**Background**

A student robotics team needs a competition robot with a wheeled chassis for a game played on carpet with soft cubes. The robot gathers cubes from the floor and delivers them over a low fence. The team builds, drives and repairs it itself, often within minutes between matches.

**Goals**

- Pick up a cube of 330 x 330 x 279 mm and 1.6 kg from the floor and deliver it over a 480 mm fence, without turning the robot round.
- Move a cube from pick-up to delivery side in 2 s or less.
- Handle ten cubes in a 150 s match.
- Reach 3.5 m/s, yet push another robot until the wheels slip without tripping the 40 A motor breakers.
- Let the drivers, who stand behind a wall, see the pick-up side.
- Keep 30 mm clear of the floor when travelling.

**Constraints**

- Two robots a year: one to compete, one to practise with.
- At the start, a frame outline of at most 3,048 mm round, everything inside it, and at most 1,400 mm high.
- In play, no part may reach more than 406 mm beyond the frame.
- At most 54 kg without battery and bumpers.
- Separate bumpers cover the corners; the frame must offer fixings for them.
- Power comes from one 12 V, 18 Ah lead battery, 181 x 77 x 167 mm, through a 120 A main breaker within a bystander's reach. The battery is changed after each match.
- Compressed air, if used, is stored at no more than 8.3 bar and works at no more than 4.1 bar.
- The maker is a school workshop with hand and CNC machine tools, welding, sheet-metal and printing equipment. Local job shops cast, mould, cut, bend and coat for it, and robotics and industrial catalogues supply the rest.

**Design reasoning**

**Cube in behind, cube out in front**

Not having to turn round decides the layout. A lift with a gripper at one end would need half a turn of the whole robot for every cube. I choose an arm that swings over the top: it gathers behind the frame and delivers in front.

The reach rule then fixes the arm. The frame runs from 386 mm behind the middle axle to 410 mm in front. I put the pivot 115 mm behind that axle and 278 mm up. The scoop's tip lies 618 mm along the arm and 267 mm off it, so it sweeps a radius of √(618² + 267²) = 673 mm. Behind the frame that is 673 + 115 − 386 = 402 mm, against 406 allowed. A pivot at the frame's middle, 127 mm further forward, would ease this, but the arm's head would come down on the battery.

For the start, the arm stands up and leans 4 degrees forward. Its rearmost edge is then 36 mm inside the frame. Even at the top of its swing it is only 278 + 673 = 951 mm high.

**Holding a soft box**

A clear scoop slides under the cube while two hinged jaws with 102 mm soft wheels, and a roller above, draw it in. Open, the jaw wheels leave 345 mm between them for a 330 mm cube. The jaw wheels run at about 9.8 m/s at the rim and the roller at 4.9 m/s, both unloaded, against 4.5 m/s for the robot itself. Fixed wheels would need no cylinders, but would meet a crooked cube at its corner.

In front, with the arm 36 degrees above level, the cube's lowest corner is about 550 mm up. A punch with 150 mm of stroke sends it over the fence. Its 19 mm cylinder gives 284 mm² x 0.41 MPa = 116 N. The cylinder lies 46 mm to one side of the beams' centreline and the pad 124 mm to the other, with sliders 110 mm apart. At a friction of 0.2 only some 65 N reaches the pad. The cube's weight along the arm is 9 N, so I accept that loss to keep the cylinder out of the cube's way.

**Turning the arm**

I estimate arm and intake at 7.5 kg, 0.42 m out: 31 N m. The cube adds 1.6 x 9.81 x 0.65 = 10 N m. Two 775 motors with 50:1 heads drive through 18:80 gears and 12:42 chain sprockets, 778:1 in all. That gives 88 N m rated and 245 N m peak, so the 41 N m is covered twice.

At the peak, each number 35 chain pulls 245 / 2 / 0.0637 = 1.9 kN, about a quarter of its breaking load. The chains pull 66 mm inboard of the cross shaft's bearings, a moment of 125 N m. Half inch hex would see 125,000 / 213 = 587 MPa. I use 20 mm hex in 42CrMo4, at 150 MPa, and bring only the ends down to half inch for catalogue gears and bearings. At that step, 18 mm from the bearing, the chain alone still gives 1,900 x 18 / 213 = 161 MPa, and 35 N m of twist comes on top at a sharp corner. The step's fatigue strength, and the radius it needs, have to be worked out before release. The pivot is 22 mm hex in C45. One plate holds the bearings of both pinion and gear, and spring pins fix the chain centres at 98.7 mm. There is no tensioner, so a worn chain has to be replaced.

For repairs and battery changes an 8 mm ball-lock pin with 45 mm of grip goes in from outside the right tower, between motor and tank. It passes through the rail and the motor plate into one of six holes drilled in the arm gear. One of them meets it with the arm upright, and the others follow every 60 / 3.5 = 17 degrees of the swing. A level arm loads the pin with 31 / 3.5 / 0.038 = 233 N. The pin holds through the chains, so before a chain comes off the arm must lie on its buffers. It carries a red ribbon and is kept with the spare batteries; the model shows the robot in play, without it.

Rubber buffers on pillars stop the arm at both ends. Their studs set its height, which matters because the scoop's lip skims the carpet.

**Fast, and able to push**

With bumpers, a cube and some reserve I reckon on 60 kg. At a grip of 1.0, one side's wheels slip at 60 x 9.81 / 2 x 0.077 = 23 N m. Three CIM motors a side, each 2.4 N m and 131 A at stall, run through 9.5:1 for speed: 5,330 rpm gives 4.5 m/s unloaded. Pushing in that gear would take about 44 A a motor, over the 40 A breakers. A second ratio of 16.5:1 brings it to 25 A. So each gearbox has a dog collar between two gears, moved 6 mm by an air cylinder. A single ratio of 11:1 would be simpler, but at 3.9 m/s unloaded and 38 A before gear losses it leaves hardly any margin on either target.

Six wheels carry the robot, with 279.4 mm between axles. That is 44 links of number 25 chain, so the chains need no tensioners. The front pair are omni wheels, so the robot turns about its rear four without dragging its nose sideways.

**Frame and making**

Two robots a year rule out tooling. The frame is 25 x 50 and 25 x 25 mm box tube in 6061-T6, 2 mm thick, sawn and drilled, with laser-cut gussets and blind rivets. Welding would be lighter in parts but would soften the tube and make a bent rail hard to replace. Sleeves keep through-bolts from crushing the walls. The front is open for 400 mm, because the stowed roller, 376 mm wide over its screws, lies in the gap. Long gussets underneath keep those corners square.

Plates are laser-cut 6061, and bent brackets are 5052, which takes the bend. The scoop, the jaw and roller plates and the punch pad are routed polycarbonate, which flexes where acrylic would crack. Odd-shaped holders are printed in PA12. Most of the small shafts are half inch hex in 7075, sawn and tapped, because bearings, gears, pulleys and wheels are all sold to that bore. Motors, gears, chains, cylinders, valves and electronics are bought.

**Air, wires and assembly**

One cube uses about 0.12 litre of cylinder volume, or 0.6 litre of free air, and filling the long tubes may take nearly as much again. Four 535 ml tanks falling from 7.9 to 4.1 bar give 2.14 x 3.8 = 8.1 litres, enough for about seven cubes before the compressor helps.

Six air tubes and three motor pairs cross to the arm in one hanging loop between two clamps. The rail's clamp points upward, so the slack arches away from the chain. The loop's length has to be set with care and tried through the whole swing.

The frame goes together first, then the gearboxes, axles and wheels. The belly pan comes up from below with its electronics mounted. One tower follows, then the loaded cross shaft, then the other tower. The arm is built on the bench and lowered in, and the pivot shaft is pushed through. The battery lifts out once its own strap and the plug's are undone and the plug is parted.

**Check against the brief**

- Frame outline: met, 3,018 mm over the bolt heads, of 3,048 allowed.
- Start pose and height: met in size, 36 mm inside the frame at the rear and never above 951 mm, where 1,400 is the limit. The arm has no brake, only shorted motors and its gearing, so holding it upright is to be tested. With the power off it could sink on to the hands of whoever works under it, so a removable pin locks it to the right tower during repairs and battery changes.
- Reach: met on paper at 402 mm. The 4 mm to spare must cover every error in building, so it is to be measured on the finished robot.
- Mass: met on an estimate of 44 kg with battery, about 38 without, where 54 may be used; to be weighed.
- Floor clearance: 30 mm is met, at 34 mm under the front axles' bearing blocks, 38 mm under the gears on the middle axles and 42 mm under the lowest bolts, but only because the controller lifts the arm 10 degrees to travel. Fully stowed, the roller's ears are 6 mm up.
- Pick-up and fence: the heights are met, with the lip at the carpet behind and the cube's lowest corner 550 mm up in front, over a 480 mm fence; grip and throw are to be tested.
- Swing: 205 degrees at 144 degrees/s is 1.4 s unloaded; 2 s is to be tested.
- Ten cubes: to be tested, both for driving time and for air, since the tanks alone fall short and the compressor must make up the rest. That is some 4 litres in 150 s, and its flow under pressure has to be worked out against it.
- Speed: 4.5 m/s unloaded, so 3.5 is likely; to be tested. Pushing at 25 A a motor is within the 40 A breakers on paper; six motors together draw 150 A, past the main breaker's 120 A, so how long it holds is to be tested. The controllers' current limit must be set from its trip curve and the longest push.
- View: a camera on the left tower looks to the rear; to be tested with the arm down.
- Bumpers: met for fixings. Four side stubs each have a bolt hole 107 mm up. With these alone the nearest bolt would lie 258 mm from a front corner, so each corner block has a hole too, fore and aft, 115 mm up and midway between the two screws that hold the block. Beside the nuts of these bolts the rear wheels turn 12 mm from their blocks, so the bolts there may stand out no more than 10 mm. How firmly the bumpers sit at the corners is to be tested. The arm comes down close behind the frame to pick up, and reaches out through its open front when stowed, so the bumpers at both ends must leave the middle open.
- Repairs between matches: not shown; changing a motor, a belt and a chain is to be timed.
- Battery: met for size, with 4 mm of play in all along both its 181 and its 77 mm, and for change, but a bystander's reach to the breaker is missed. The breaker lies beside the right tower and is reached over the rear wheel, its button is lower than the wheel's top and leads pass above it. Nobody should have to stop the robot across a turning wheel: the breaker must move up to the outside of the right tower, with longer leads. A bracket, the leads' way and room beside the tank, the motor and the arm's lock pin have to be worked out.
- Air pressures: met, by a switch that opens at 7.9 bar, a relief valve and a regulator at 4.1 bar. If the switch fails, the relief valve alone keeps the limit. At 8.6 bar, which the tanks would bear, it would be 0.3 bar too late, so it is set on a gauge to let out the compressor's whole flow at 8.3 bar.

The intake has no position sensors, so the drivers judge its grip by eye.

The model below doesn't yet have the raised breaker, nor a radius at the cross shaft's steps. Neither robot is released for building without them.

design.py (build123d, millimetres) builds the pieces and their assembly, and ends with product, the parts list, where each made piece names the folder of its shop programs. Part 1 of 5:

FILE: design.py
import math
from collections import defaultdict

from build123d import *


# ---------------------------------------------------------------- stock and standard faces
TUBE, TUBE_HIGH, WALL = 25, 50, 2  # 1 x 1 and 2 x 1 inch tube in metric stock
HALF = TUBE / 2
HEX, HEX_BORE, PRINTED_BORE = 12.7, 12.76, 13  # half inch hex, the bore of the bought bearings, gears, sprockets, pulleys and wheels
POST_HEX, PILLAR_HEX, JACK_HEX, PIVOT_HEX = 12, 16, 20, 22  # bars for standoffs, stop pillars and the arm's shafts
HEX_PLAY = HEX_BORE - HEX
JACK_BORE, PIVOT_BORE, PIVOT_CLEAR = JACK_HEX + HEX_PLAY, PIVOT_HEX + HEX_PLAY, 26
SLEEVE_D, SLEEVE_BORE, SLEEVE_HOLE = 8, 5.6, 8.1  # sleeves keep bolts from crushing the tubes
THIN, SHEET, PLATE = 2, 3, 5
BEND_R = 3
RIVET_HOLE, M4_HOLE, M5_HOLE, TAPPING_HOLE, TAPPING_PILOT = 5, 4.5, 5.5, 3.2, 2.2
FLUSH_HEAD, FLUSH_DEEP = 8.6, 1.8  # a rivet's 90 degree countersink
PIN_D, PIN_LONG = 4, 8  # ISO 8752 spring pin
GRID_HOLE, GRID_PITCH = 4.5, 25  # the row of spare holes along some of the tubes
PRESS = 0.015  # a seat is so much under its bearing, which its flange and the stack on its shaft keep in place
HEX_BEARING = dict(outside=28.575, flange=31.1, bore=None, depth=6.5)  # FR8 flanged bearing with a hex bore
LARGE_BEARING = dict(outside=26, flange=28, bore=10, depth=6.5)  # F6000
SMALL_BEARING = dict(outside=22, flange=25, bore=10, depth=4.5)  # F6900
PIVOT_BEARING = dict(outside=30, flange=32.5, bore=17, depth=5.5)  # F6903
SEAT, LARGE_SEAT, SMALL_SEAT, PIVOT_SEAT = (b["outside"] - PRESS for b in (HEX_BEARING, LARGE_BEARING, SMALL_BEARING, PIVOT_BEARING))
LEAD_IN = 0.4  # chamfer at the mouth of a seat and on the end of a shaft
FLANGE, RING_PROUD = 1.5, 0.25  # the inner ring stands proud of the outer one on the plain side
RING = HEX_BEARING["depth"] + RING_PROUD
MOTOR_PILOT, MOTOR_BOLTS = 19.2, 50.8  # CIM face, shared by the planetary heads
SPACER_D, SPACER_BORE = 18, 15
WASHER = 1.6
SHAFT_THREAD, STANDOFF_THREAD = (6, 1, 13, 17), (5, 0.8, 16, 19)  # size, pitch, tapped depth, drilled depth
MODULE, BACKLASH = 1.25, 0.14  # 20 DP gears
CHAIN_25 = dict(pitch=6.35, roller=3.3, inside=3.2, wide=7.8, high=5.8)  # ANSI 25
CHAIN_35 = dict(pitch=9.525, roller=5.08, inside=4.8, wide=11.6, high=8.8)  # ANSI 35
PULLEY_TEETH, PULLEY_D, PULLEY_FLANGE, PULLEY_LONG, BELT_WIDE = 18, 27.5, 32, 22, 9  # HTD 5M
BELT_TRACK = BELT_WIDE / 2 + 0.75  # from a belt's middle to each flange

# ---------------------------------------------------------------- chassis
DRIVE_SPROCKET, LINKS_APART = 18, 44  # teeth, and chain links from axle to axle
AXLE_Z, AXLE_PITCH = 77, LINKS_APART * CHAIN_25["pitch"]
REAR, FRONT, SIDE = -386, 410, 350
RAIL_IN = 275
RAIL_Y, RAIL_OUT = RAIL_IN + HALF, RAIL_IN + TUBE
RAIL_LOW, RAIL_TOP = AXLE_Z - TUBE, AXLE_Z + TUBE
DECK = RAIL_TOP + TUBE
REAR_X, FRONT_X, CROSS_X = REAR + HALF, FRONT - HALF, 87.5
FRONT_GAP, CROSS_HALF = 200, 150
CROSS_STUB, CROSS_BOLTS = (110, 295), (119, RAIL_Y)
CORNER_RIVETS = [(0, -27.5), (0, 0), (-29.5, 0)]  # from the crossing of rail and end tube
UNDER_RIVETS = CORNER_RIVETS + [(0, -52), (0, -75)] + [(x, 0) for x in (-55, -80, -105, -130)]  # they hold the open front's corners square
CORNER_BOLTS = (310, 330)
CORNER_BUMPER_BOLT = 320  # it passes between them, fore and aft
STUB_X, STUB_BOLTS, BUMPER_BOLT = (-147, 152), (-10, 10), 30
TIE_BOLT_X, TIE_OFFSET = -155.5, 6
KEY_HOLE = 11  # lets a screw and its key through the outer wall of a tube
GUARD_WIDE, GUARD_THICK, GUARD_SCREW_Y = 10, 4, 344
PLUG = TUBE - 2 * WALL - 0.2
PAN_RAIL_RIVETS = (REAR_X - CORNER_RIVETS[2][0], -240, -190, -98)
PAN_REAR_RIVETS, PAN_CROSS_RIVETS = (-260, -110, -40, 40, 110, 260), (-80, 0, 80)
GUIDE_RIVETS = (-122, -98)
BLOCK_RIVET, BRIDGE_R, BRIDGE_ANGLE, BRIDGE_HIGH, BRIDGE_THICK = 30, 42, 58, 34, 8
WHEEL_D, WHEEL_WIDE, RIM_D, RIM_WALL, WHEEL_DISH, SPOKES, SPOKE_WIDE = 154, 32, 146, 4, 6, 6, 10
TREAD_RIBS, TREAD_SEAM, LACING_HOOKS = 72, 52.5, 7
OMNI_WIDE, OMNI_ROLLERS = 38, 12
AXLE_SPACER, GEAR_WIDE, JAW_SPACER = 5, 9, 8.25

# ---------------------------------------------------------------- drive gearbox, from the middle axle
FIRST, HIGH, LOW, LAST = (14, 49), (36, 39), (26, 49), (24, 60)
SHIFTER_Z = MODULE * sum(LAST) / 2
CLUSTER_Z = SHIFTER_Z + MODULE * sum(HIGH) / 2
CIM_R, CIM_ANGLES = MODULE * sum(FIRST) / 2, (90, 210, 330)
CIM_D, CIM_LONG, CIM_BOSS, CIM_SHAFT, CIM_SHAFT_LONG = 63.5, 110, 2.5, 8, 30
KEY, KEY_LONG, KEY_FLOOR, PINION_BORE = 2, 8, 2.8, CIM_SHAFT + 0.03  # the pinion slips on over a DIN 6885 key, between a spacer and a clip
BOX_OUT = RAIL_IN - PLATE
BOX_IN = BOX_OUT - 2 * FLANGE - 6 * GEAR_WIDE
BOX_LOWER, BOX_UPPER = [(-49, 0), (49, 0)], [(-55, 113), (55, 113)]
SHIFT_AT, SHIFT_STROKE, SHIFT_POST, SHIFT_BOLTS = (56, 145), 6, 40, [(-22, 120), (26, 120)]
PANCAKE, PANCAKE_LONG, PANCAKE_HOLES = 32, 28, [(-12, 12), (12, -12)]
SHIFT_POST_BORE = 5
# The dog shifter: two gears run free on bushes, and a collar that slides on the hex between them locks one or the other
TOOTH_INSET, GEAR_JOURNAL, GEAR_BUSH_D, BUSH_PLAY, DOG_HEX = 0.5, 15, 17, 0.1, 16
COLLAR_D, COLLAR_GROOVE, COLLAR_PLAY = 34, 24, 0.2
DOGS, DOG_INSIDE, DOG_ANGLE, DOG_BITE, POCKET_ANGLE, POCKET_DEEP = 3, 23, 40, 2.5, 70, 3  # two bites are less than the stroke: neutral lies between
RAIL_PILOT = 28.6  # takes the end of an FR8 bearing
SEATS = (SEAT, LARGE_SEAT, SMALL_SEAT, PIVOT_SEAT, RAIL_PILOT)
FORK_Y = BOX_OUT - FLANGE - GEAR_WIDE - 8.5
SHIFT_RAIL, SHIFT_RAIL_D = BOX_UPPER[1], 10  # the fork slides on it in a long bush, so that it cannot cock
GUIDE_STEPS, GUIDE_BORE, GUIDE_SCREWS = [(32, 13), (14, 36)], SHIFT_RAIL_D + 0.03, (-12, 12)

# ---------------------------------------------------------------- towers, from the arm pivot
PIVOT_X, PIVOT_Z = -115, 278
TOWER_IN = 130
TOWER_Y, TOWER_OUT = TOWER_IN + HALF, TOWER_IN + TUBE
TOWER_REAR, TOWER_FRONT = REAR + TUBE - PIVOT_X, CROSS_X + HALF - PIVOT_X
POST_TOP = PIVOT_Z + TUBE + 2
BRACKET_LEG, BRACKET_RIVETS = 62, (16, 34, 52)
POST_GUSSET_UP, POST_GUSSET_ALONG = (22, 46), (-HALF, 45)
KNEE_LEG, KNEE_HOLES = 68, (20, 40, 60)
HEAD_GUSSET_RAIL, HEAD_GUSSET_POST = [(x, z) for x in (-38, -HALF) for z in (-13, 13)], (-38, -63)
PIVOT_BOLTS, PIVOT_TIP = [(-58, 13), (-58, -13), (52, 13)], (7, -71)
PIVOT_SPACER_D, PIVOT_END_SPACER, PIVOT_PLAY = 29, 18, 0.3
JACK_SPACER_D, JACK_SPACER_BORE = 26.5, 23.5
PIVOT_PINS, MOTOR_PLATE_PINS = [(52, -13), (-44, 0)], [(-153, 0)]  # they fix the chains' centres
SADDLE_SCREWS = [(-42, -33), (-28, -41)]
MOTOR_PLATE_BOLTS = [(-153, 13), (-153, -13), (-78, 2)]
ARM_MOTOR = (-116, 0)
ARM_GEARS, ARM_SPROCKETS, ARM_CHAIN_LINKS, ARM_CHAIN_CENTRES = (18, 80), (12, 42), 50, 98.7  # tooth and link counts
ARM_GEAR_Y, ARM_GEAR_WIDE = 110, 10
ARM_GEAR_HUB = TOWER_IN - PLATE - FLANGE - ARM_GEAR_Y
LAMP_THREAD, LAMP_BARREL, LAMP_NUT = 30, 18, 6
LAMP_X, LAMP_HIGH, LAMP_EARS, CAMERA_X, CAMERA_RIVETS = 143, 22, (-26, 26), -129, (14, 41)
RAIL_TIE_X = {-1: 105, 1: 137}
RAIL_CLAMP_RISE, ARM_CLAMP_SPLAY = 72, 20  # the angles at which the harness leaves the tower and meets the arm's side
HEAD, HEAD_LONG, OUTPUT_D, CAN_D, CAN_LONG = 44.5, 48, 15, 44, 66  # planetary head and 775 motor
HEAD_SCREW = MOTOR_BOLTS / 2 / math.sqrt(2)
TANK_D, TANK_LONG, TANK_BOSS = 62, 250, 10
TANK_LINES = {-1: ((-130, -160, 376), (-159, -270, 154)), 1: ((-163, 160, 376), (-160, 270, 154))}  # top, and a point of the axis below
TANK_TIES = (105, 190)
SPINE = 5  # of the saddle behind a tank
LYING_TANK, LYING_TIES, LYING_BEND = 317, (120, 238), 13.5  # a low tank's tube turns up inside the line of the bumpers
CRADLE_FLOOR, CRADLE_HIGH, CRADLE_BACK, CRADLE_WIDE, CRADLE_NOTCH = 6, 14, 20, 46, 10  # it carries a low tank and shields it from the chain

# ---------------------------------------------------------------- arm: x along it from the pivot, z toward the scoop
ARM_TILT = 24
SCOOP_DIP = 1  # behind the robot the arm stops so far below level: the lip skims the floor and the scoop's tube clears it
ARM_SWING = 180 + ARM_TILT + SCOOP_DIP
ARM_CARRY = 10  # the controller lifts the arm at least so far to drive: the intake then clears the floor as the frame does
BEAM_IN, BEAM_TAIL = 25, -38
BEAM_Y, BEAM_OUT = BEAM_IN + HALF, BEAM_IN + TUBE
SPROCKET_PAD, SPROCKET_THICK = 10, 4
SPROCKET_BOLTS = [(x, z) for x in (-27, 27) for z in (-14, 14)]
CHAIN_Y = BEAM_OUT + SPROCKET_PAD + SPROCKET_THICK / 2
TRUSS, TRUSS_RIVETS, UNDER_TRUSS_RIVETS = (100, 272), (112, 137, 162, 187, 212, 237, 262), (112, 137, 212, 262)
PUNCH_STROKE, SLIDERS, SLOT_WIDE = 150, (60, 170), 12
PUNCH_Z, PUNCH_NOSE, PUNCH_PIN, FOOT_RIVETS = -46, 252, 295, [(237, -16), (237, 16)]
LEVER_X, ROD_Z, ROD_D, ROD_END, PAD_D = 285, 124, 16, 479, 90
# The buffers are set by their studs with the arm's weight on them, and locked; the front ones can lift it by 3 degrees
STOP_R, STOP_HIGH, STOP_STUD, STOP_NUT, REAR_STOP_Y = 8, 5, 25, 2.7, 26
FRONT_PILLAR, REAR_PILLAR = 38.5, 120
SPLITTERS, PLUG_STACK = [(200, -14), (200, 14)], (280, 14)  # air splitters and motor plugs on the beams' sides

# ---------------------------------------------------------------- intake, in the arm's frame
HEAD_X, HEAD_LOW, HEAD_HALF = 460, 135, 222
HEAD_TOP = HEAD_LOW + TUBE
HEAD_RIVETS, FACE_LOW = (160, 208), 94
UPRIGHT_BOLTS, HEAD_BOLTS = (104, 124), (-BEAM_Y, -15, 15, BEAM_Y)  # they clamp uprights and head tube between two plates
FACE_BOLTS = [(s * BEAM_Y, z) for s in (-1, 1) for z in UPRIGHT_BOLTS] + [(y, HEAD_LOW + HALF) for y in HEAD_BOLTS]
STAY_X = 335
CHEEK_BOLTS, CHEEK_REAR_BOLTS = (-12, 12, 40, 65), [(349, -12), (349, 12)]
SCOOP_LOW, SCOOP_HALF, SCOOP_TIP, SCOOP_POST_Y, SCOOP_RIVETS = 239, 232, 618, 100, (-215, -160, -50, 0, 50, 160, 215)
JAW_MOTOR, ELBOW = (366, 75), (492, 200)
JAW_LONG, JAW_TOE_IN, JAW_SWING, JAW_TAIL, JAW_POSTS, JAW_BASE_X = 100, 17.5, 31, (-60, 17), [(25, 37), (45, -27)], 436
JAW_TOP = HEAD_TOP + 2 * RING  # outer face of the upper jaw plate
JAW_LOW = HEAD_LOW - 2 * RING
JAW_WHEEL_D, JAW_WHEEL_WIDE = 101.6, 25.4
ROLLER_HINGE, ROLLER_LONG, ROLLER_ANGLE, ROLLER_SWING, ROLLER_TAIL, ROLLER_POST, ROLLER_BASE_X = (428, -84), 175, 31, 35, (-53, 9), (95, 0), 398
ROLLER_MOTOR = (ROLLER_HINGE[0], ROLLER_HINGE[1] + 292.5)
EAR_IN = BEAM_OUT + THIN
ROLLER_OUT = EAR_IN + 2 * RING  # outer face of a roller arm plate
ROLLER_WHEEL_D, ROLLER_WHEEL_WIDE = 50.8, 12.7
DOUBLE_BELTS, DOUBLE_LONG = (6.5, GEAR_WIDE + PULLEY_LONG / 2), 26.5
MOTOR_STANDOUT = JAW_TOP + FLANGE - HEAD_TOP  # from a gearmotor's face to its pulley
ROLLER_MOTOR_Y = ROLLER_OUT + FLANGE + DOUBLE_BELTS[0] - PULLEY_LONG / 2 - MOTOR_STANDOUT
HANGER_RIVETS = (15, 28)
TAIL_POST_D = 10  # thick enough to be tapped
RAM_LONG, RAM_EYE, RAM_PIN, RAM_PORTS = 146, 8, 8, (16, 88)  # the small cylinders, pin to pin when out
RAMS = {"Small": (11, 5, 15, 9), "Roller": (16, 6, 20, 11.5)}  # bore, rod, end caps, and how far out the ports lie
JAW_STUD, ROLLER_STUD = 5, 18

# ---------------------------------------------------------------- on the belly pan
BATTERY, BATTERY_PLAY, STRAP_WIDE = (77, 181, 167), 4, 25  # cases differ by up to 2.5
BATTERY_X = REAR + TUBE + BATTERY[0] / 2
FENCE_X, FENCE_THICK, FENCE_HIGH, FENCE_SCREWS = REAR + TUBE + BATTERY[0] + BATTERY_PLAY, 10, 20, (-70, 70)
STAND_AT, STAND_SCREWS = (-281, -119), [(-12, -8), (12, 8)]
BREAKER_AT = (-319, -229)  # outside the right tower, but reached only over the rear wheel: it has yet to move up
BATTERY_LEAD, MOTOR_LEAD, THIN_LEAD, SIGNAL_LEAD = 9, 3.5, 2.2, 1.5  # 6, 12, 18 and 22 AWG
STRAPPED_LEAD = (BATTERY_X + (BATTERY[0] + BATTERY_LEAD) / 2 + 0.2, 204)  # where the positive lead passes under the battery's strap
PLUG_AT, PLUG_WAY = (-294, -175, 215), (-0.29, -0.92, -0.25)
COMPRESSOR_AT, MANIFOLD_Z = (-114, -205), 105
UNITS = {  # name: size, places
    "Distribution panel": ((193, 121, 30), [(-140, 0)]),
    "Speed controller": (
        (70, 30, 25), [(0, s * y) for s in (-1, 1) for y in (85, 120, 155)] + [(-100, -85), (-100, 85), (-190, -85), (-190, 80), (-100, 120)]
    ),
    "Robot controller": ((146, 143, 32), [(-275, 174)]),
    "Gyro": ((32, 32, 14), [(-250, 80)]),
    "Radio": ((70, 100, 25), [(-155, 195)]),
    "Radio regulator": ((56, 52, 20), [(-160, -135)]),
    "Pneumatic module": ((69, 56, 20), [(-318, -172)]),
    "Valve bank": ((60, 90, 18), [(20, 0)]),
    "Air regulator": ((36, 36, 30), [(-92, 200)]),
}
UNIT_TIES = {  # units that are tied down through the pan: the axis along which the ties are spaced, and their places
    "Distribution panel": ("x", (-65, 90)),
    "Robot controller": ("x", (-50, 50)),
    "Gyro": ("y", (-7,)),
    "Radio": ("y", (-30, 30)),
    "Radio regulator": ("y", (0,)),
    "Pneumatic module": ("y", (0,)),
}
TIE_WIDE, TIE_THICK, TIE_SLOT = 4.8, 1.2, 4
CONTROLLER_HOLES = 50.8
COMPRESSOR_FEET = [(-95, -22), (-95, 22), (12, -22), (12, 22)]


# ================================================================ plane geometry
def polar(r, angle, centre=(0, 0)):
    return (centre[0] + r * math.cos(math.radians(angle)), centre[1] + r * math.sin(math.radians(angle)))


def turned(point, angle, centre=(0, 0)):
    return polar(math.hypot(*point), angle + heading((0, 0), point), centre)


def heading(a, b):
    return math.degrees(math.atan2(b[1] - a[1], b[0] - a[0]))


def sized(points, d):
    return [(*p, d) for p in points]


def pitch_radius(chain, teeth):
    return chain["pitch"] / 2 / math.sin(math.pi / teeth)


def unit_screws(name):
    x, y, _ = UNITS[name][0]
    if name == "Speed controller":
        return [(s * CONTROLLER_HOLES / 2, 0) for s in (-1, 1)]
    return [] if name in UNIT_TIES else [(s * (x / 2 - 7), s * (y / 2 - 7)) for s in (-1, 1)]


def unit_ties(name):
    """For each tie of a unit: its middle on the pan, the heading along which it lies, and the width that it spans."""
    (size, [(x, y)]), (axis, places) = UNITS[name], UNIT_TIES[name]
    return [((x + p, y), 90, size[1]) if axis == "x" else ((x, y + p), 0, size[0]) for p in places]


def buffer_seat(x, slope):
    """The height at which a buffer at x stands, if it touches a truss plate of the arm that slopes down over it."""
    a = math.radians(slope)
    return PIVOT_Z - abs(x - PIVOT_X) * math.tan(a) - (TUBE + SHEET + STOP_R) / math.cos(a) - STOP_HIGH


ARM_GEAR_CENTRES = MODULE * sum(ARM_GEARS) / 2
JACK = polar(
    ARM_CHAIN_CENTRES,
    180 + math.degrees(math.acos((ARM_CHAIN_CENTRES**2 + ARM_MOTOR[0] ** 2 - ARM_GEAR_CENTRES**2) / (-2 * ARM_CHAIN_CENTRES * ARM_MOTOR[0]))),
)
CIMS = [polar(CIM_R, a, (0, CLUSTER_Z)) for a in CIM_ANGLES]
CIM_SCREWS = [polar(MOTOR_BOLTS / 2, a + side, c) for a, c in zip(CIM_ANGLES, CIMS) for side in (-90, 90)]
ARM_MOTOR_SCREWS = [(ARM_MOTOR[0] + s * HEAD_SCREW, s * HEAD_SCREW) for s in (-1, 1)]
JAW_MOTOR_SCREWS = [(JAW_MOTOR[0] + s * HEAD_SCREW, JAW_MOTOR[1] + s * HEAD_SCREW) for s in (-1, 1)]
JAW_PIN = turned(JAW_TAIL, -JAW_TOE_IN, ELBOW)
JAW_BASE = (JAW_BASE_X, JAW_PIN[1] - math.sqrt(RAM_LONG**2 - (JAW_PIN[0] - JAW_BASE_X) ** 2))
ROLLER_PIN = turned(ROLLER_TAIL, ROLLER_ANGLE, ROLLER_HINGE)
ROLLER_BASE = (ROLLER_BASE_X, ROLLER_PIN[1] + math.sqrt(RAM_LONG**2 - (ROLLER_PIN[0] - ROLLER_BASE_X) ** 2))
BRIDGE_FEET = [polar(BRIDGE_R, BRIDGE_ANGLE + a) for a in (0, 180)]
PAN_RIVETS = [
    (x, s * RAIL_Y) for x in PAN_RAIL_RIVETS for s in (-1, 1)
] + [(REAR_X, y) for y in PAN_REAR_RIVETS] + [(CROSS_X, y) for y in PAN_CROSS_RIVETS]
GUARD_SCREWS = (REAR_X, *STUB_X, FRONT_X)
KNEE_Z = PIVOT_Z - TUBE - RAIL_TOP
BOLTED = {  # tube: its height, and the bolts that pass right through it from the narrow face (x, y) and from the side (x, z)
    "Drive rail": (TUBE_HIGH, [(TIE_BOLT_X, 0), (CROSS_X, 0)], [(x, z) for x in STUB_X for z in STUB_BOLTS]),
    "Rear tube": (TUBE_HIGH, [(s * y, 0) for s in (-1, 1) for y in (REAR_STOP_Y, *CORNER_BOLTS)], []),
    "Front stub": (TUBE_HIGH, [(y, 0) for y in CORNER_BOLTS], []),
    "Cross tube": (TUBE_HIGH, [(s * y, 0) for s in (-1, 1) for y in (BEAM_Y, CROSS_BOLTS[0])], []),
    "Cross stub": (TUBE, [(y, 0) for y in CROSS_BOLTS], []),
    "Stub spacer": (TUBE, [(z, 0) for z in STUB_BOLTS], []),
    "Stub tie": (TUBE, [(0, TIE_OFFSET)], []),
    "Rear post": (TUBE_HIGH, [], [(KNEE_Z - z, -HALF) for z in KNEE_HOLES]),
    "Front post": (TUBE, [(PIVOT_Z + z - DECK, 0) for z in HEAD_GUSSET_POST], []),
    "Top rail": (
        TUBE_HIGH,
        [(TOWER_REAR + x, 0) for x in KNEE_HOLES],
        PIVOT_BOLTS + MOTOR_PLATE_BOLTS + ARM_MOTOR_SCREWS + [(TOWER_FRONT + x, z) for x, z in HEAD_GUSSET_RAIL],
    ),
    "Arm beam": (TUBE_HIGH, [(STAY_X, 0)], SPROCKET_BOLTS + CHEEK_REAR_BOLTS + [(HEAD_X, z) for z in CHEEK_BOLTS[:2]]),
    "Upright": (TUBE, [(z, 0) for z in CHEEK_BOLTS[2:]], [(z, 0) for z in UPRIGHT_BOLTS]),
    "Head tube": (TUBE, [(s * SCOOP_POST_Y, 0) for s in (-1, 1)], [(y, 0) for y in HEAD_BOLTS]),
    "Scoop tube": (TUBE, [(s * SCOOP_POST_Y, 0) for s in (-1, 1)], []),
}


def wrap(circles):
    """The face inside a string drawn anticlockwise round circles (x, y, r); it passes inside those of negative radius."""
    leaving = [
        heading(a, b) - 90 + math.degrees(math.asin((a[2] - b[2]) / math.dist(a[:2], b[:2]))) for a, b in zip(circles, circles[1:] + circles[:1])
    ]
    edges = []
    for k, (x, y, r) in enumerate(circles):
        start, end, after = leaving[k - 1], leaving[k], circles[(k + 1) % len(circles)]
        sweep = (end - start) % 360 if r > 0 else -((start - end) % 360)
        edges.append(Edge.make_three_point_arc(*(polar(r, start + sweep * f, (x, y)) for f in (0, 0.5, 1))))
        edges.append(Edge.make_line(polar(r, end, (x, y)), polar(after[2], end, after)))
    return Face(Wire(edges))


def rounded(points, r=3, inset=0):
    """A polygon with round corners, drawn in from its sides by inset: an outline, or a window between ribs."""
    if sum(a[0] * b[1] - a[1] * b[0] for a, b in zip(points, points[1:] + points[:1])) < 0:
        points = points[::-1]
    circles = []
    for before, here, after in zip(points[-1:] + points, points, points[1:] + points[:1]):
        turn = (heading(here, after) - heading(before, here) + 180) % 360 - 180
        radius = math.copysign(r, turn)
        circles.append((*polar((radius + inset) / math.cos(math.radians(turn / 2)), heading(before, here) + turn / 2 + 90, here), radius))
    return wrap(circles)


def mirrored(half):
    """A closed run of corners from its half on the +y side."""
    return [(p[0], -p[1], *p[2:]) for p in half] + half[::-1]


def gear_outline(teeth, phase):
    """Involute teeth of 20 degrees, one of them at the angle phase."""
    pitch = MODULE * teeth / 2
    base, root, tip = pitch * math.cos(math.radians(20)), pitch - 1.25 * MODULE, pitch + MODULE
    involute = lambda r: math.tan(a := math.acos(min(base / r, 1))) - a
    half = lambda r: math.degrees((math.pi * MODULE - BACKLASH) / 4 / pitch + involute(pitch) - involute(r))
    low, edges = max(base, root), []
    for k in range(teeth):
        at = phase + 360 * k / teeth
        for s in (-1, 1):
            edges.append(Edge.make_three_point_arc(*(polar(r, at + s * half(r)) for r in (low, (low + tip) / 2, tip))))
            if low > root:
                edges.append(Edge.make_line(polar(root, at + s * half(low)), polar(low, at + s * half(low))))
        edges.append(Edge.make_line(polar(tip, at - half(tip)), polar(tip, at + half(tip))))
        edges.append(Edge.make_line(polar(root, at + half(low)), polar(root, at + 360 / teeth - half(low))))
    return Face(Wire(edges))


def sprocket_outline(chain, teeth, phase=0):
    """Roller seats with straight flanks and round tips, one seat at the angle phase."""
    pitch, seat, step = pitch_radius(chain, teeth), chain["roller"] / 2 + 0.12, 360 / teeth
    tip = 0.13 * chain["pitch"]
    return wrap(
        [
            c
            for k in range(teeth)
            for c in ((*polar(pitch, phase + k * step), -seat), (*polar(pitch + 0.1 * chain["pitch"], phase + (k + 0.5) * step), tip))
        ]
    )


def chain_pins(chain, teeth, centres, links, phase):
    """The pins of a chain round a sprocket at the origin and a second one along +x; one pin lies at the angle phase on the first."""
    radii = [pitch_radius(chain, n) for n in teeth]
    lean = math.degrees(math.acos((radii[0] - radii[1]) / centres))
    wraps = [(360 - 2 * lean) * teeth[0] / 360, 2 * lean * teeth[1] / 360]
    run = (links - sum(wraps)) / 2
    between = lambda a, b, f: (a[0] + (b[0] - a[0]) * f, a[1] + (b[1] - a[1]) * f)
    pins = []
    for k in range(links):
        s = (k + (phase - lean) * teeth[0] / 360) % links
        if s <= wraps[0]:
            pins.append(polar(radii[0], lean + s * 360 / teeth[0]))
        elif (s := s - wraps[0]) <= run:
            pins.append(between(polar(radii[0], -lean), polar(radii[1], -lean, (centres, 0)), s / run))
        elif (s := s - run) <= wraps[1]:
            pins.append(polar(radii[1], -lean + s * 360 / teeth[1], (centres, 0)))
        else:
            pins.append(between(polar(radii[1], lean, (centres, 0)), polar(radii[0], lean), (s - wraps[1]) / run))
    return pins


def meshing(teeth, phase, mate_teeth, toward):
    """The tooth angle of a mate that stands in the direction toward from a gear with a tooth at phase."""
    return toward + 180 + 180 / mate_teeth + (toward - phase) * teeth / mate_teeth


JACK_WAY = heading((0, 0), JACK)
ARM_CHAIN_PINS = chain_pins(CHAIN_35, ARM_SPROCKETS[::-1], ARM_CHAIN_CENTRES, ARM_CHAIN_LINKS, -ARM_TILT - JACK_WAY)
JACK_CLOCK = 180 / ARM_SPROCKETS[0]  # the corners of the jack shaft lie under its sprockets' teeth
JACK_TURN = JACK_WAY + heading((ARM_CHAIN_CENTRES, 0), max(ARM_CHAIN_PINS)) - JACK_CLOCK
# With the arm upright, a loose pin through the right tower's rail and motor plate meets one of the holes in the arm gear
ARM_UP, LOCKS, LOCK_R, LOCK_WAY, LOCK_HOLE = 110, 6, 38, 86, 8.2
ARM_LOCK = polar(LOCK_R, LOCK_WAY, JACK)
LOCK_TURN = LOCK_WAY - ARM_UP * ARM_SPROCKETS[1] / ARM_SPROCKETS[0] - JACK_TURN


# ================================================================ features that many pieces share
def hexagon(across):
    return Face(Wire.make_polygon([polar(across / math.sqrt(3), 60 * k) for k in range(6)]))


def sector(inside, outside, middle, angle):
    """Part of a ring between two diameters."""
    a, b = ([polar(d / 2, middle + k * angle / 2) for k in (-1, 0, 1)] for d in (inside, outside))
    return Face(Wire([Edge.make_three_point_arc(*a), Edge.make_line(a[2], b[2]), Edge.make_three_point_arc(*b), Edge.make_line(b[0], a[0])]))


def rod(d, start, end):
    start, end = Vector(start), Vector(end)
    return Solid.make_cylinder(d / 2, (end - start).length, Plane(start, z_dir=end - start))


def disc(d, z0, z1, at=(0, 0)):
    return rod(d, (*at, z0), (*at, z1))


def block(x0, x1, y0, y1, z0, z1):
    return Solid.make_box(x1 - x0, y1 - y0, z1 - z0, Plane((x0, y0, z0)))


def prism(face, z0, z1):
    return Solid.extrude(face.moved(Pos(0, 0, z0)), (0, 0, z1 - z0))


def lathed(points):
    """A solid of revolution about z from its corners (r, z)."""
    return Solid.revolve(Face(Wire.make_polygon([(r, 0, z) for r, z in points])), 360, Axis.Z)


def lead_ins(d, z0, z1, at=(0, 0)):
    """The chamfers at both mouths of a seat."""
    r = d / 2
    return [
        lathed([(0, z), (r + LEAD_IN, z), (r - LEAD_IN, z + 2 * way * LEAD_IN), (0, z + 2 * way * LEAD_IN)]).moved(Pos(*at))
        for z, way in ((z0, 1), (z1, -1))
    ]


def built(adds, cuts=()):
    """A piece from its bosses, less its holes and pockets."""
    with BuildPart() as piece:
        add(adds)
        if cuts:
            add(list(cuts), mode=Mode.SUBTRACT)
    return piece.part


def plate(outline, thick, holes=(), windows=()):
    """A flat piece on z = 0 with holes (x, y, d) and windows."""
    with BuildPart() as piece:
        with BuildSketch():
            add(outline)
            if windows:
                add(list(windows), mode=Mode.SUBTRACT)
            for d in sorted({h[2] for h in holes}):
                with Locations([h[:2] for h in holes if h[2] == d]):
                    Circle(d / 2, mode=Mode.SUBTRACT)
        extrude(amount=thick)
        for x, y, d in holes:
            if d in SEATS:
                add(lead_ins(d, 0, thick, (x, y)), mode=Mode.SUBTRACT)
    return piece.part


def folded(web, holes, flanges):
    """Sheet with flanges bent up along sides of its web. A flange: the side's two ends, its height, its holes (along, height, d)."""
    outer = BEND_R + SHEET
    with BuildPart() as piece:
        add(plate(Face(Wire.make_polygon(web)), SHEET, holes))
        for a, b, high, flange_holes in flanges:
            way = (Vector(b) - Vector(a)).normalized()
            across = Plane(a, x_dir=(way.Y, -way.X, 0), z_dir=-way)
            with BuildSketch(across):
                with Locations((0, outer)):
                    Circle(outer)
                    Circle(BEND_R, mode=Mode.SUBTRACT)
                Rectangle(outer, outer, align=Align.MIN, mode=Mode.INTERSECT)
                with Locations((BEND_R, outer)):
                    Rectangle(SHEET, high - outer, align=Align.MIN)
            extrude(amount=-math.dist(a, b))
            add(
                [rod(d, across.from_local_coords((BEND_R, z, -s)), across.from_local_coords((outer, z, -s))) for s, z, d in flange_holes],
                mode=Mode.SUBTRACT,
            )
    return piece.part


def tube(start, end, high, top=(), side=(), grid=None, cuts=(), bolted=None):
    """Box tube along x with holes through both walls: top (x, d), side (x, z, d), spare ones from grid on, and sleeved ones for its bolts."""
    _, down, across = BOLTED[bolted] if bolted else (high, [], [])
    top, side = [(*h, 0) for h in top] + [(x, M5_HOLE, y) for x, y in down], [*side, *sized(across, M5_HOLE)]
    cuts = [*cuts, *(disc(SLEEVE_HOLE, 0, high, p) for p in down), *(rod(SLEEVE_HOLE, (x, 0, z), (x, TUBE, z)) for x, z in across)]
    if grid is not None:
        spare = [grid + GRID_PITCH * k for k in range(int((end - 8 - grid) / GRID_PITCH) + 1)]
        top += [(x, GRID_HOLE, 0) for x in spare if all(abs(x - h[0]) > 10 for h in top)]
    with BuildPart() as piece:
        with BuildSketch(Plane.YZ.offset(start)):
            Rectangle(TUBE, high)
            Rectangle(TUBE - 2 * WALL, high - 2 * WALL, mode=Mode.SUBTRACT)
        extrude(amount=end - start)
        holes = [disc(d, -high, high, (x, y)) for x, d, y in top] + [rod(d, (x, -TUBE, z), (x, TUBE, z)) for x, z, d in side]
        add(holes + cuts, mode=Mode.SUBTRACT)
        for x, z, d in side:
            if d in SEATS:
                add([cone.rotate(Axis.X, 90) for cone in lead_ins(d, -HALF, HALF, (x, z))], mode=Mode.SUBTRACT)
    return piece.part


def tapped(thread, z, way):
    size, pitch, deep, drilled = thread
    return [disc(size, z, z + way * deep), disc(size - pitch, z + way * deep, z + way * drilled)]


def chamfered_hex(across, z0, z1):
    with BuildPart() as piece:
        add(prism(hexagon(across), z0, z1))
        end, run = across / 2 - LEAD_IN, 3
        add(lathed([(0, z0), (end, z0), (end + run, z0 + run), (end + run, z1 - run), (end, z1), (0, z1)]), mode=Mode.INTERSECT)
    return piece.part


def hex_bar(across, long, thread):
    """Hex bar along z from 0, tapped at both ends, or right through if it is short."""
    bores = [disc(thread[0], 0, long)] if long < 2 * thread[3] + 4 else tapped(thread, 0, 1) + tapped(thread, long, -1)
    return built([chamfered_hex(across, 0, long)], bores)


def pin(d, z0, z1):
    """A journal that leads in at z1."""
    return lathed([(0, z0), (d / 2, z0), (d / 2, z1 - math.copysign(LEAD_IN, z1 - z0)), (d / 2 - LEAD_IN, z1), (0, z1)])


def sleeve(long, outside=SPACER_D, bore=SPACER_BORE):
    with BuildPart() as piece:
        Cylinder(outside / 2, long, align=(Align.CENTER, Align.CENTER, Align.MIN))
        Hole(bore / 2)
    return piece.part


def stepped(steps, bore):
    """A turned bush from its body and its journal (d, length), with a bore right through."""
    (d, body), (journal, journal_long) = steps
    with BuildPart() as piece:
        Cylinder(d / 2, body, align=(Align.CENTER, Align.CENTER, Align.MIN))
        add(pin(journal, body, body + journal_long))
        Hole(bore / 2)
    return piece.part


def band(circles, thick, wide):
    """A strap or tie drawn round circles, on z = 0."""
    return plate(wrap([(x, y, r + thick) for x, y, r in circles]), wide, windows=[wrap(circles)])


def corners(x0, x1, y0, y1):
    return sized([(x0, y0), (x1, y0), (x1, y1), (x0, y1)], 0.03)


# ================================================================ chassis
def make_drive_rail():
    rivets = {*PAN_RAIL_RIVETS, *GUIDE_RIVETS, REAR_X - CORNER_RIVETS[2][0], *(FRONT_X + x for x, y in UNDER_RIVETS if x)}
    top = [(x, RIVET_HOLE) for x in sorted(rivets)]
    side = [(x, 0, SEAT) for x in (-AXLE_PITCH, 0, AXLE_PITCH)] + sized(BOX_LOWER, M5_HOLE)
    side += [(AXLE_PITCH + s * BLOCK_RIVET, 0, RIVET_HOLE) for s in (-1, 1)]
    return tube(
        REAR + TUBE,
        FRONT - TUBE,
        TUBE_HIGH,
        top,
        side,
        grid=-315,
        cuts=[rod(KEY_HOLE, (x, 0, z), (x, TUBE, z)) for x, z in BOX_LOWER],
        bolted="Drive rail",
    )


def make_rear_tube():
    outer = TOWER_IN + TUBE_HIGH
    rivets = {s * y for s in (-1, 1) for y in (RAIL_Y, RAIL_Y + CORNER_RIVETS[0][1], *(outer + r for r in BRACKET_RIVETS))} | set(PAN_REAR_RIVETS)
    side = [(s * (outer + y), HALF, RIVET_HOLE) for s in (-1, 1) for y in POST_GUSSET_ALONG]
    return tube(-SIDE, SIDE, TUBE_HIGH, [(y, RIVET_HOLE) for y in sorted(rivets)], side, bolted="Rear tube")


def make_front_stub():
    top = [(RAIL_Y + y, RIVET_HOLE) for x, y in UNDER_RIVETS if x == 0]
    return tube(FRONT_GAP, SIDE, TUBE_HIGH, top, grid=FRONT_GAP + HALF, bolted="Front stub")


def make_cross_tube():
    return tube(-CROSS_HALF, CROSS_HALF, TUBE_HIGH, [(y, RIVET_HOLE) for y in PAN_CROSS_RIVETS], bolted="Cross tube")


def make_cross_stub():
    top = [(TOWER_OUT + y, RIVET_HOLE) for y in BRACKET_RIVETS]
    return tube(*CROSS_STUB, TUBE, top, [(TOWER_OUT + y, 0, RIVET_HOLE) for y in POST_GUSSET_ALONG], bolted="Cross stub")


def make_corner_block():
    top = [(y - SIDE, M5_HOLE) for y in CORNER_BOLTS] + [(GUARD_SCREW_Y - SIDE, TAPPING_HOLE)]
    return tube(RAIL_OUT - SIDE, 0, TUBE, top, [(CORNER_BUMPER_BOLT - SIDE, 0, M5_HOLE)])


def make_corner_plug():
    holes = [disc(M5_HOLE, -TUBE, TUBE, (y - SIDE, 0)) for y in CORNER_BOLTS] + [disc(TAPPING_PILOT, -TUBE, TUBE, (GUARD_SCREW_Y - SIDE, 0))]
    holes.append(rod(M5_HOLE, (CORNER_BUMPER_BOLT - SIDE, -TUBE, 0), (CORNER_BUMPER_BOLT - SIDE, TUBE, 0)))
    return built([block(RAIL_OUT - SIDE, 0, -PLUG / 2, PLUG / 2, -PLUG / 2, PLUG / 2)], holes)


def make_side_stub():
    return tube(-TUBE, DECK - AXLE_Z, TUBE, [(z, M5_HOLE) for z in (*STUB_BOLTS, BUMPER_BOLT)])


def make_stub_spacer():
    return tube(-TUBE, TUBE, TUBE, bolted="Stub spacer")


def make_stub_plug():
    top, pilot = DECK - AXLE_Z, GUARD_SCREW_Y - SIDE + HALF
    holes = [disc(M5_HOLE, -TUBE, TUBE, (z, 0)) for z in (*STUB_BOLTS, BUMPER_BOLT)] + [rod(TAPPING_PILOT, (top - 14, 0, pilot), (top, 0, pilot))]
    return built([block(STUB_BOLTS[0] - 8, top, -PLUG / 2, PLUG / 2, -PLUG / 2, PLUG / 2)], holes)


def make_stub_tie():
    return tube(-HALF, TUBE + HALF, TUBE, [(TUBE + 5, GRID_HOLE)], bolted="Stub tie")


def crush_sleeve(high):
    """From the tube's face to the inside of its far wall, with a lead-in."""
    return built([pin(SLEEVE_D, 0, high - WALL)], [disc(SLEEVE_BORE, 0, high)])


def make_short_sleeve():
    return crush_sleeve(TUBE)


def make_long_sleeve():
    return crush_sleeve(TUBE_HIGH)


def make_guard_strip():
    inset = GUARD_SCREW_Y - SIDE
    outline = Face(Wire.make_polygon([(REAR, -GUARD_WIDE), (FRONT, -GUARD_WIDE), (FRONT, 0), (REAR, 0)]))
    return plate(outline, GUARD_THICK, [(x, inset, TAPPING_HOLE) for x in GUARD_SCREWS])


def make_corner_gusset():
    outline = [(HALF, HALF), (-42, HALF), (-42, -HALF), (-HALF, -HALF), (-HALF, -42), (HALF, -42)]
    return plate(rounded(outline, 2), SHEET, sized(CORNER_RIVETS, RIVET_HOLE))


def make_under_gusset():
    tip, tail = FRONT_GAP - RAIL_Y, UNDER_RIVETS[-1][0] - 10
    outline = [(HALF, HALF), (tail, HALF), (tail, -11), (-72, -11), (-HALF, tip), (HALF, tip)]
    return plate(rounded(outline, 2), SHEET, sized(UNDER_RIVETS, RIVET_HOLE))


def pan_screws():
    units = [(x + dx, y + dy) for name, (_, places) in UNITS.items() for x, y in places for dx, dy in unit_screws(name)]
    return units + [(COMPRESSOR_AT[0] + x, COMPRESSOR_AT[1] + y) for x, y in COMPRESSOR_FEET]


def pan_tapping_screws():
    return [(FENCE_X + FENCE_THICK / 2, y) for y in FENCE_SCREWS] + [(STAND_AT[0] + x, STAND_AT[1] + y) for x, y in STAND_SCREWS]


def make_belly_pan():
    front, notch = CROSS_X + HALF, BOX_IN - PLATE - 8
    outline = rounded(mirrored([(REAR, RAIL_OUT), (-66, RAIL_OUT), (-66, notch), (66, notch), (66, RAIL_OUT), (front, RAIL_OUT)]))
    bolts = [
        (x, s * y)
        for s in (-1, 1)
        for x, y in ((CROSS_X, BEAM_Y), (CROSS_X, CROSS_BOLTS[0]), (CROSS_X, CROSS_BOLTS[1]), (REAR_X, REAR_STOP_Y), (TIE_BOLT_X, RAIL_Y))
    ] + BREAKER_BOLTS
    holes = sized(PAN_RIVETS, RIVET_HOLE) + sized(bolts, M5_HOLE) + sized(pan_screws(), M4_HOLE) + sized(pan_tapping_screws(), TAPPING_HOLE)
    ties = [(polar(s * (span + TIE_SLOT) / 2, way, at), way) for name in UNIT_TIES for at, way, span in unit_ties(name) for s in (-1, 1)]
    tie_slots = [wrap([(*polar(s * TIE_WIDE / 2, way + 90, at), TIE_SLOT / 2) for s in (-1, 1)]) for at, way in ties]
    strap_slot = wrap([(FENCE_X + FENCE_THICK + 1.5, s * (STRAP_WIDE / 2 + 1), 2) for s in (-1, 1)])
    return plate(outline, SHEET, holes, [strap_slot, *tie_slots])


def make_chain_guide():
    x0, x1 = GUIDE_RIVETS[0] - 11, GUIDE_RIVETS[1] + 22
    return plate(rounded([(x0, -HALF), (x1, -HALF), (x1, 18), (x0, 18)], 1.5), 4, [(x, 0, RIVET_HOLE) for x in GUIDE_RIVETS])


def make_bearing_block():
    top, low = BRIDGE_FEET
    outline = wrap([(BLOCK_RIVET + 2, -17, 7), (BLOCK_RIVET + 2, 17, 7), (*top, 7), (-BLOCK_RIVET - 2, 17, 7), (-BLOCK_RIVET - 2, -17, 7), (*low, 7)])
    return plate(outline, SHEET, [(0, 0, 31.5), (-BLOCK_RIVET, 0, RIVET_HOLE), (BLOCK_RIVET, 0, RIVET_HOLE)] + sized(BRIDGE_FEET, TAPPING_HOLE))


def make_encoder_bridge():
    bar = prism(wrap([(-BRIDGE_R, 0, 6), (0, -4, 6), (BRIDGE_R, 0, 6), (0, 4, 6)]), BRIDGE_HIGH - BRIDGE_THICK, BRIDGE_HIGH)
    legs = [disc(11, 0, BRIDGE_HIGH - BRIDGE_THICK, (s * BRIDGE_R, 0)) for s in (-1, 1)]
    pilots = [disc(TAPPING_PILOT, 0, 14, (s * BRIDGE_R, 0)) for s in (-1, 1)] + [disc(TAPPING_PILOT, 0, BRIDGE_HIGH, (s * 14, 0)) for s in (-1, 1)]
    return built([bar, *legs], pilots + [disc(13, 0, BRIDGE_HIGH)])


def wheel_windows():
    """Between the spokes: two straight flanks, round corners, and the inside of the rim."""
    r, inner = 7, RIM_D / 2 - RIM_WALL
    off = SPOKE_WIDE / 2 + r
    half = 180 / SPOKES - math.degrees(math.asin(off / (inner - r)))
    hub, left, right = (off / math.sin(math.pi / SPOKES), 0), polar(inner - r, half), polar(inner - r, -half)
    normal = 90 + 180 / SPOKES
    edges = [
        Edge.make_three_point_arc(polar(r, normal, hub), polar(r, 180, hub), polar(r, -normal, hub)),
        Edge.make_line(polar(r, -normal, hub), polar(r, -normal, right)),
        Edge.make_three_point_arc(polar(r, -normal, right), polar(r, -(normal + half) / 2, right), polar(inner, -half)),
        Edge.make_three_point_arc(polar(inner, -half), (inner, 0), polar(inner, half)),
        Edge.make_three_point_arc(polar(inner, half), polar(r, (normal + half) / 2, left), polar(r, normal, left)),
        Edge.make_line(polar(r, normal, left), polar(r, normal, hub)),
    ]
    return [Face(Wire(edges)).rotate(Axis.Z, 360 * (k + 0.5) / SPOKES) for k in range(SPOKES)]


def make_traction_wheel():
    with BuildPart() as wheel:
        Cylinder(RIM_D / 2, WHEEL_WIDE, align=(Align.CENTER, Align.CENTER, Align.MIN))
        add(disc(RIM_D - 2 * RIM_WALL, WHEEL_WIDE - WHEEL_DISH, WHEEL_WIDE), mode=Mode.SUBTRACT)
        extrude(wheel_windows() + [hexagon(HEX_BORE)], WHEEL_WIDE, dir=(0, 0, 1), mode=Mode.SUBTRACT)
    return wheel.part


WHEEL_SEAT = RAIL_OUT + FLANGE + AXLE_SPACER
HUB_END = WHEEL_SEAT + WHEEL_WIDE - WHEEL_DISH
SHAFTS = {  # name: where it starts and ends along its axis
    "Rear axle": (RAIL_IN - FLANGE - AXLE_SPACER - GEAR_WIDE, HUB_END),
    "Middle axle": (BOX_IN - RING, HUB_END + JAW_SPACER),
    "Front axle": (RAIL_IN - FLANGE - AXLE_SPACER - 2 * GEAR_WIDE, RAIL_OUT + FLANGE + OMNI_WIDE),
    "Jack shaft": (-(TOWER_IN - PLATE + RING), TOWER_IN - PLATE + RING),
    "Elbow shaft": (JAW_LOW - FLANGE, JAW_TOP + FLANGE + PULLEY_LONG),
    "Jaw wheel shaft": (JAW_LOW - FLANGE - JAW_WHEEL_WIDE, JAW_TOP + FLANGE + JAW_WHEEL_WIDE),
    "Roller hinge shaft": (-(ROLLER_OUT + FLANGE + DOUBLE_LONG), ROLLER_OUT + FLANGE),
    "Roller shaft": (
        -(ROLLER_OUT + FLANGE + 2 * GEAR_WIDE + PULLEY_LONG + 6 * ROLLER_WHEEL_WIDE), ROLLER_OUT + FLANGE + 3 * GEAR_WIDE + 7 * ROLLER_WHEEL_WIDE
    ),
}
STANDOFFS = {
    "Gearbox standoff": BOX_OUT - BOX_IN,
    "Front pillar": FRONT_PILLAR,
    "Rear pillar": REAR_PILLAR,
    "Head stay": HEAD_TOP - TUBE,
    "Scoop post": SCOOP_LOW - HEAD_TOP - SHEET,
    "Jaw post": JAW_TOP - JAW_LOW - 2 * PLATE,
    "Roller post": 2 * (ROLLER_OUT - PLATE),
}
SPACERS = {
    "Axle spacer": AXLE_SPACER,
    "Gear spacer": GEAR_WIDE,
    "Wheel spacer": JAW_SPACER,
    "Jack middle spacer": 2 * CHAIN_Y - SPROCKET_THICK,
    "Jack side spacer": ARM_GEAR_Y - CHAIN_Y - SPROCKET_THICK / 2,
    "Hinge spacer": 2 * (EAR_IN - FLANGE),
}
STUDS = {
    "Jaw tail stud": JAW_STUD,
    "Jaw base stud": JAW_STUD + HEAD_LOW - SHEET - JAW_LOW,
    "Roller tail stud": ROLLER_STUD,
    "Roller base stud": ROLLER_STUD + ROLLER_OUT - EAR_IN,
}
STUD_JOURNAL, BUSH_BORE = RAM_EYE + 0.3, 5.2


def shaft(name):
    return hex_bar(HEX, SHAFTS[name][1] - SHAFTS[name][0], SHAFT_THREAD)


def standoff(name):
    return hex_bar(PILLAR_HEX if name.endswith("pillar") else POST_HEX, STANDOFFS[name], STANDOFF_THREAD)


def round_post(d, long):
    """Bright round bar along z from 0, tapped at both ends."""
    return built([pin(d, long / 2, 0), pin(d, long / 2, long)], tapped(STANDOFF_THREAD, 0, 1) + tapped(STANDOFF_THREAD, long, -1))


def make_tail_post():
    return round_post(TAIL_POST_D, STANDOFFS["Roller post"])


def stud_steps(name):
    return [(12, STUDS[name]), (RAM_PIN - 0.05, STUD_JOURNAL)]


def stud(name):
    return stepped(stud_steps(name), BUSH_BORE)


def make_rear_axle():
    return shaft("Rear axle")


def make_middle_axle():
    return shaft("Middle axle")


def make_front_axle():
    return shaft("Front axle")


def make_jack_shaft():
    """Thick where the chains pull on it, and milled down to half inch hex for its gears and bearings."""
    end = SHAFTS["Jack shaft"][1]
    bar = [prism(hexagon(JACK_HEX), -ARM_GEAR_Y, ARM_GEAR_Y), chamfered_hex(HEX, -end, end)]
    return built(bar, tapped(SHAFT_THREAD, -end, 1) + tapped(SHAFT_THREAD, end, -1))


def make_elbow_shaft():
    return shaft("Elbow shaft")


def make_jaw_wheel_shaft():
    return shaft("Jaw wheel shaft")


def make_roller_hinge_shaft():
    return shaft("Roller hinge shaft")


def make_roller_shaft():
    return shaft("Roller shaft")


def make_gearbox_standoff():
    return standoff("Gearbox standoff")


def make_front_pillar():
    return standoff("Front pillar")


def make_rear_pillar():
    return standoff("Rear pillar")


def make_head_stay():
    return standoff("Head stay")


def make_scoop_post():
    return standoff("Scoop post")


def make_jaw_post():
    return standoff("Jaw post")


def make_roller_post():
    return standoff("Roller post")


def make_axle_spacer():
    return sleeve(SPACERS["Axle spacer"])


def make_gear_spacer():
    return sleeve(SPACERS["Gear spacer"])


def make_wheel_spacer():
    return sleeve(SPACERS["Wheel spacer"])

def make_jack_middle_spacer():
    return sleeve(SPACERS["Jack middle spacer"], JACK_SPACER_D, JACK_SPACER_BORE)


def make_jack_side_spacer():
    return sleeve(SPACERS["Jack side spacer"], JACK_SPACER_D, JACK_SPACER_BORE)


def make_hinge_spacer():
    return sleeve(SPACERS["Hinge spacer"])


def make_jaw_tail_stud():
    return stud("Jaw tail stud")


def make_jaw_base_stud():
    return stud("Jaw base stud")


def make_roller_tail_stud():
    return stud("Roller tail stud")


def make_roller_base_stud():
    return stud("Roller base stud")


# ================================================================ drive gearbox
def make_gearbox_outer_plate():
    outline = wrap([(50, -13, 12), (50, 113, 12), (28, 121, 8), (-28, 121, 8), (-50, 113, 12), (-50, -13, 12)])
    holes = [(0, 0, SEAT), (0, SHIFTER_Z, LARGE_SEAT), (0, CLUSTER_Z, LARGE_SEAT)] + sized(BOX_LOWER + BOX_UPPER + SHIFT_BOLTS, M5_HOLE)
    ribs = [
        [(16, 46), (16, 16), (59, 12), (59, 30)], [(16, 52), (59, 34), (59, 72)], [(14, 58), (59, 78), (14, 92)],
        [(17, 98), (59, 82), (59, 103), (24, 113)],
    ]
    return plate(outline, PLATE, holes, [rounded([(s * x, z) for x, z in w], 3, 2) for w in ribs for s in (-1, 1)])


def make_gearbox_inner_plate():
    outline = wrap([(50, -13, 12), (54, 112, 10), (*CIMS[0], 38), (-54, 112, 10), (-50, -13, 12)])
    holes = [
        (0, 0, SEAT), (0, SHIFTER_Z, SMALL_SEAT), (0, CLUSTER_Z, SMALL_SEAT)
    ] + sized(BOX_LOWER + BOX_UPPER + CIM_SCREWS, M5_HOLE) + sized(CIMS, MOTOR_PILOT)
    ribs = [[(16, 44), (16, 16), (59, 12), (59, 44)], [(1, 152), (26, 145), (22, 163), (1, 173)]]
    return plate(outline, PLATE, holes, [rounded([(s * x, z) for x, z in w], 3, 2) for w in ribs for s in (-1, 1)])


def make_shift_plate():
    left, right = SHIFT_BOLTS
    outline = wrap([(-37, 119, 4), (*left, 7), (2, 117, -12), (*right, 7), (40, 121, 5), (*SHIFT_AT, 23), (27, 153, -5), (2, 122, 33)])
    posts = [(SHIFT_AT[0] + x, SHIFT_AT[1] + z) for x, z in PANCAKE_HOLES]
    windows = [
        rounded(w, 2) for w in ([(-1, 134), (-1, 149), (-14, 145), (-26, 129), (-12, 128)], [(5, 134), (16, 128), (31, 129), (18, 145), (5, 149)])
    ]
    return plate(outline, PLATE, sized(SHIFT_BOLTS, M5_HOLE) + sized(posts, M4_HOLE) + [(*SHIFT_AT, 23)], windows)


def make_shift_post():
    return sleeve(SHIFT_POST, 8, SHIFT_POST_BORE)


FORK_WAY = heading((0, SHIFTER_Z), SHIFT_RAIL)
FORK_SCREWS = [polar(r, FORK_WAY, SHIFT_RAIL) for r in GUIDE_SCREWS]


def make_shift_fork():
    """Its two prongs lie in the collar's groove."""
    centre, r = (0, SHIFTER_Z), COLLAR_GROOVE / 2 + 0.5
    prongs = [(*turned((-6, s * (r + 2)), FORK_WAY, centre), 5) for s in (1, -1)]
    outline = wrap([*prongs, (*SHIFT_RAIL, 18), (*SHIFT_AT, 7)])
    mouth = wrap([(*centre, r), (*polar(-COLLAR_D, FORK_WAY, centre), r)])
    return plate(outline, PLATE, [(*SHIFT_RAIL, GUIDE_STEPS[1][0] + 0.4)] + sized(FORK_SCREWS + [SHIFT_AT], M4_HOLE), [mouth])


def make_shift_rail():
    return round_post(SHIFT_RAIL_D, STANDOFFS["Gearbox standoff"])


def make_fork_guide():
    return built([stepped(GUIDE_STEPS, GUIDE_BORE)], [disc(4, 0, GUIDE_STEPS[0][1], (x, 0)) for x in GUIDE_SCREWS])


JOURNALS = (FLANGE + SMALL_BEARING["depth"], FLANGE + LARGE_BEARING["depth"])
JOURNAL_D = 9.98


def journal_shaft():
    """Hex between two bearing journals, from the inner shoulder."""
    long = 6 * GEAR_WIDE
    return [prism(hexagon(HEX), 0, long), pin(JOURNAL_D, 0, -JOURNALS[0]), pin(JOURNAL_D, long, long + JOURNALS[1])]


def make_cluster_shaft():
    return built(journal_shaft())


# ================================================================ towers
def make_rear_post():
    side = [(z, HALF, RIVET_HOLE) for z in POST_GUSSET_UP]
    return tube(0, POST_TOP - RAIL_TOP, TUBE_HIGH, [(z, RIVET_HOLE) for z in BRACKET_RIVETS], side, grid=88, bolted="Rear post")
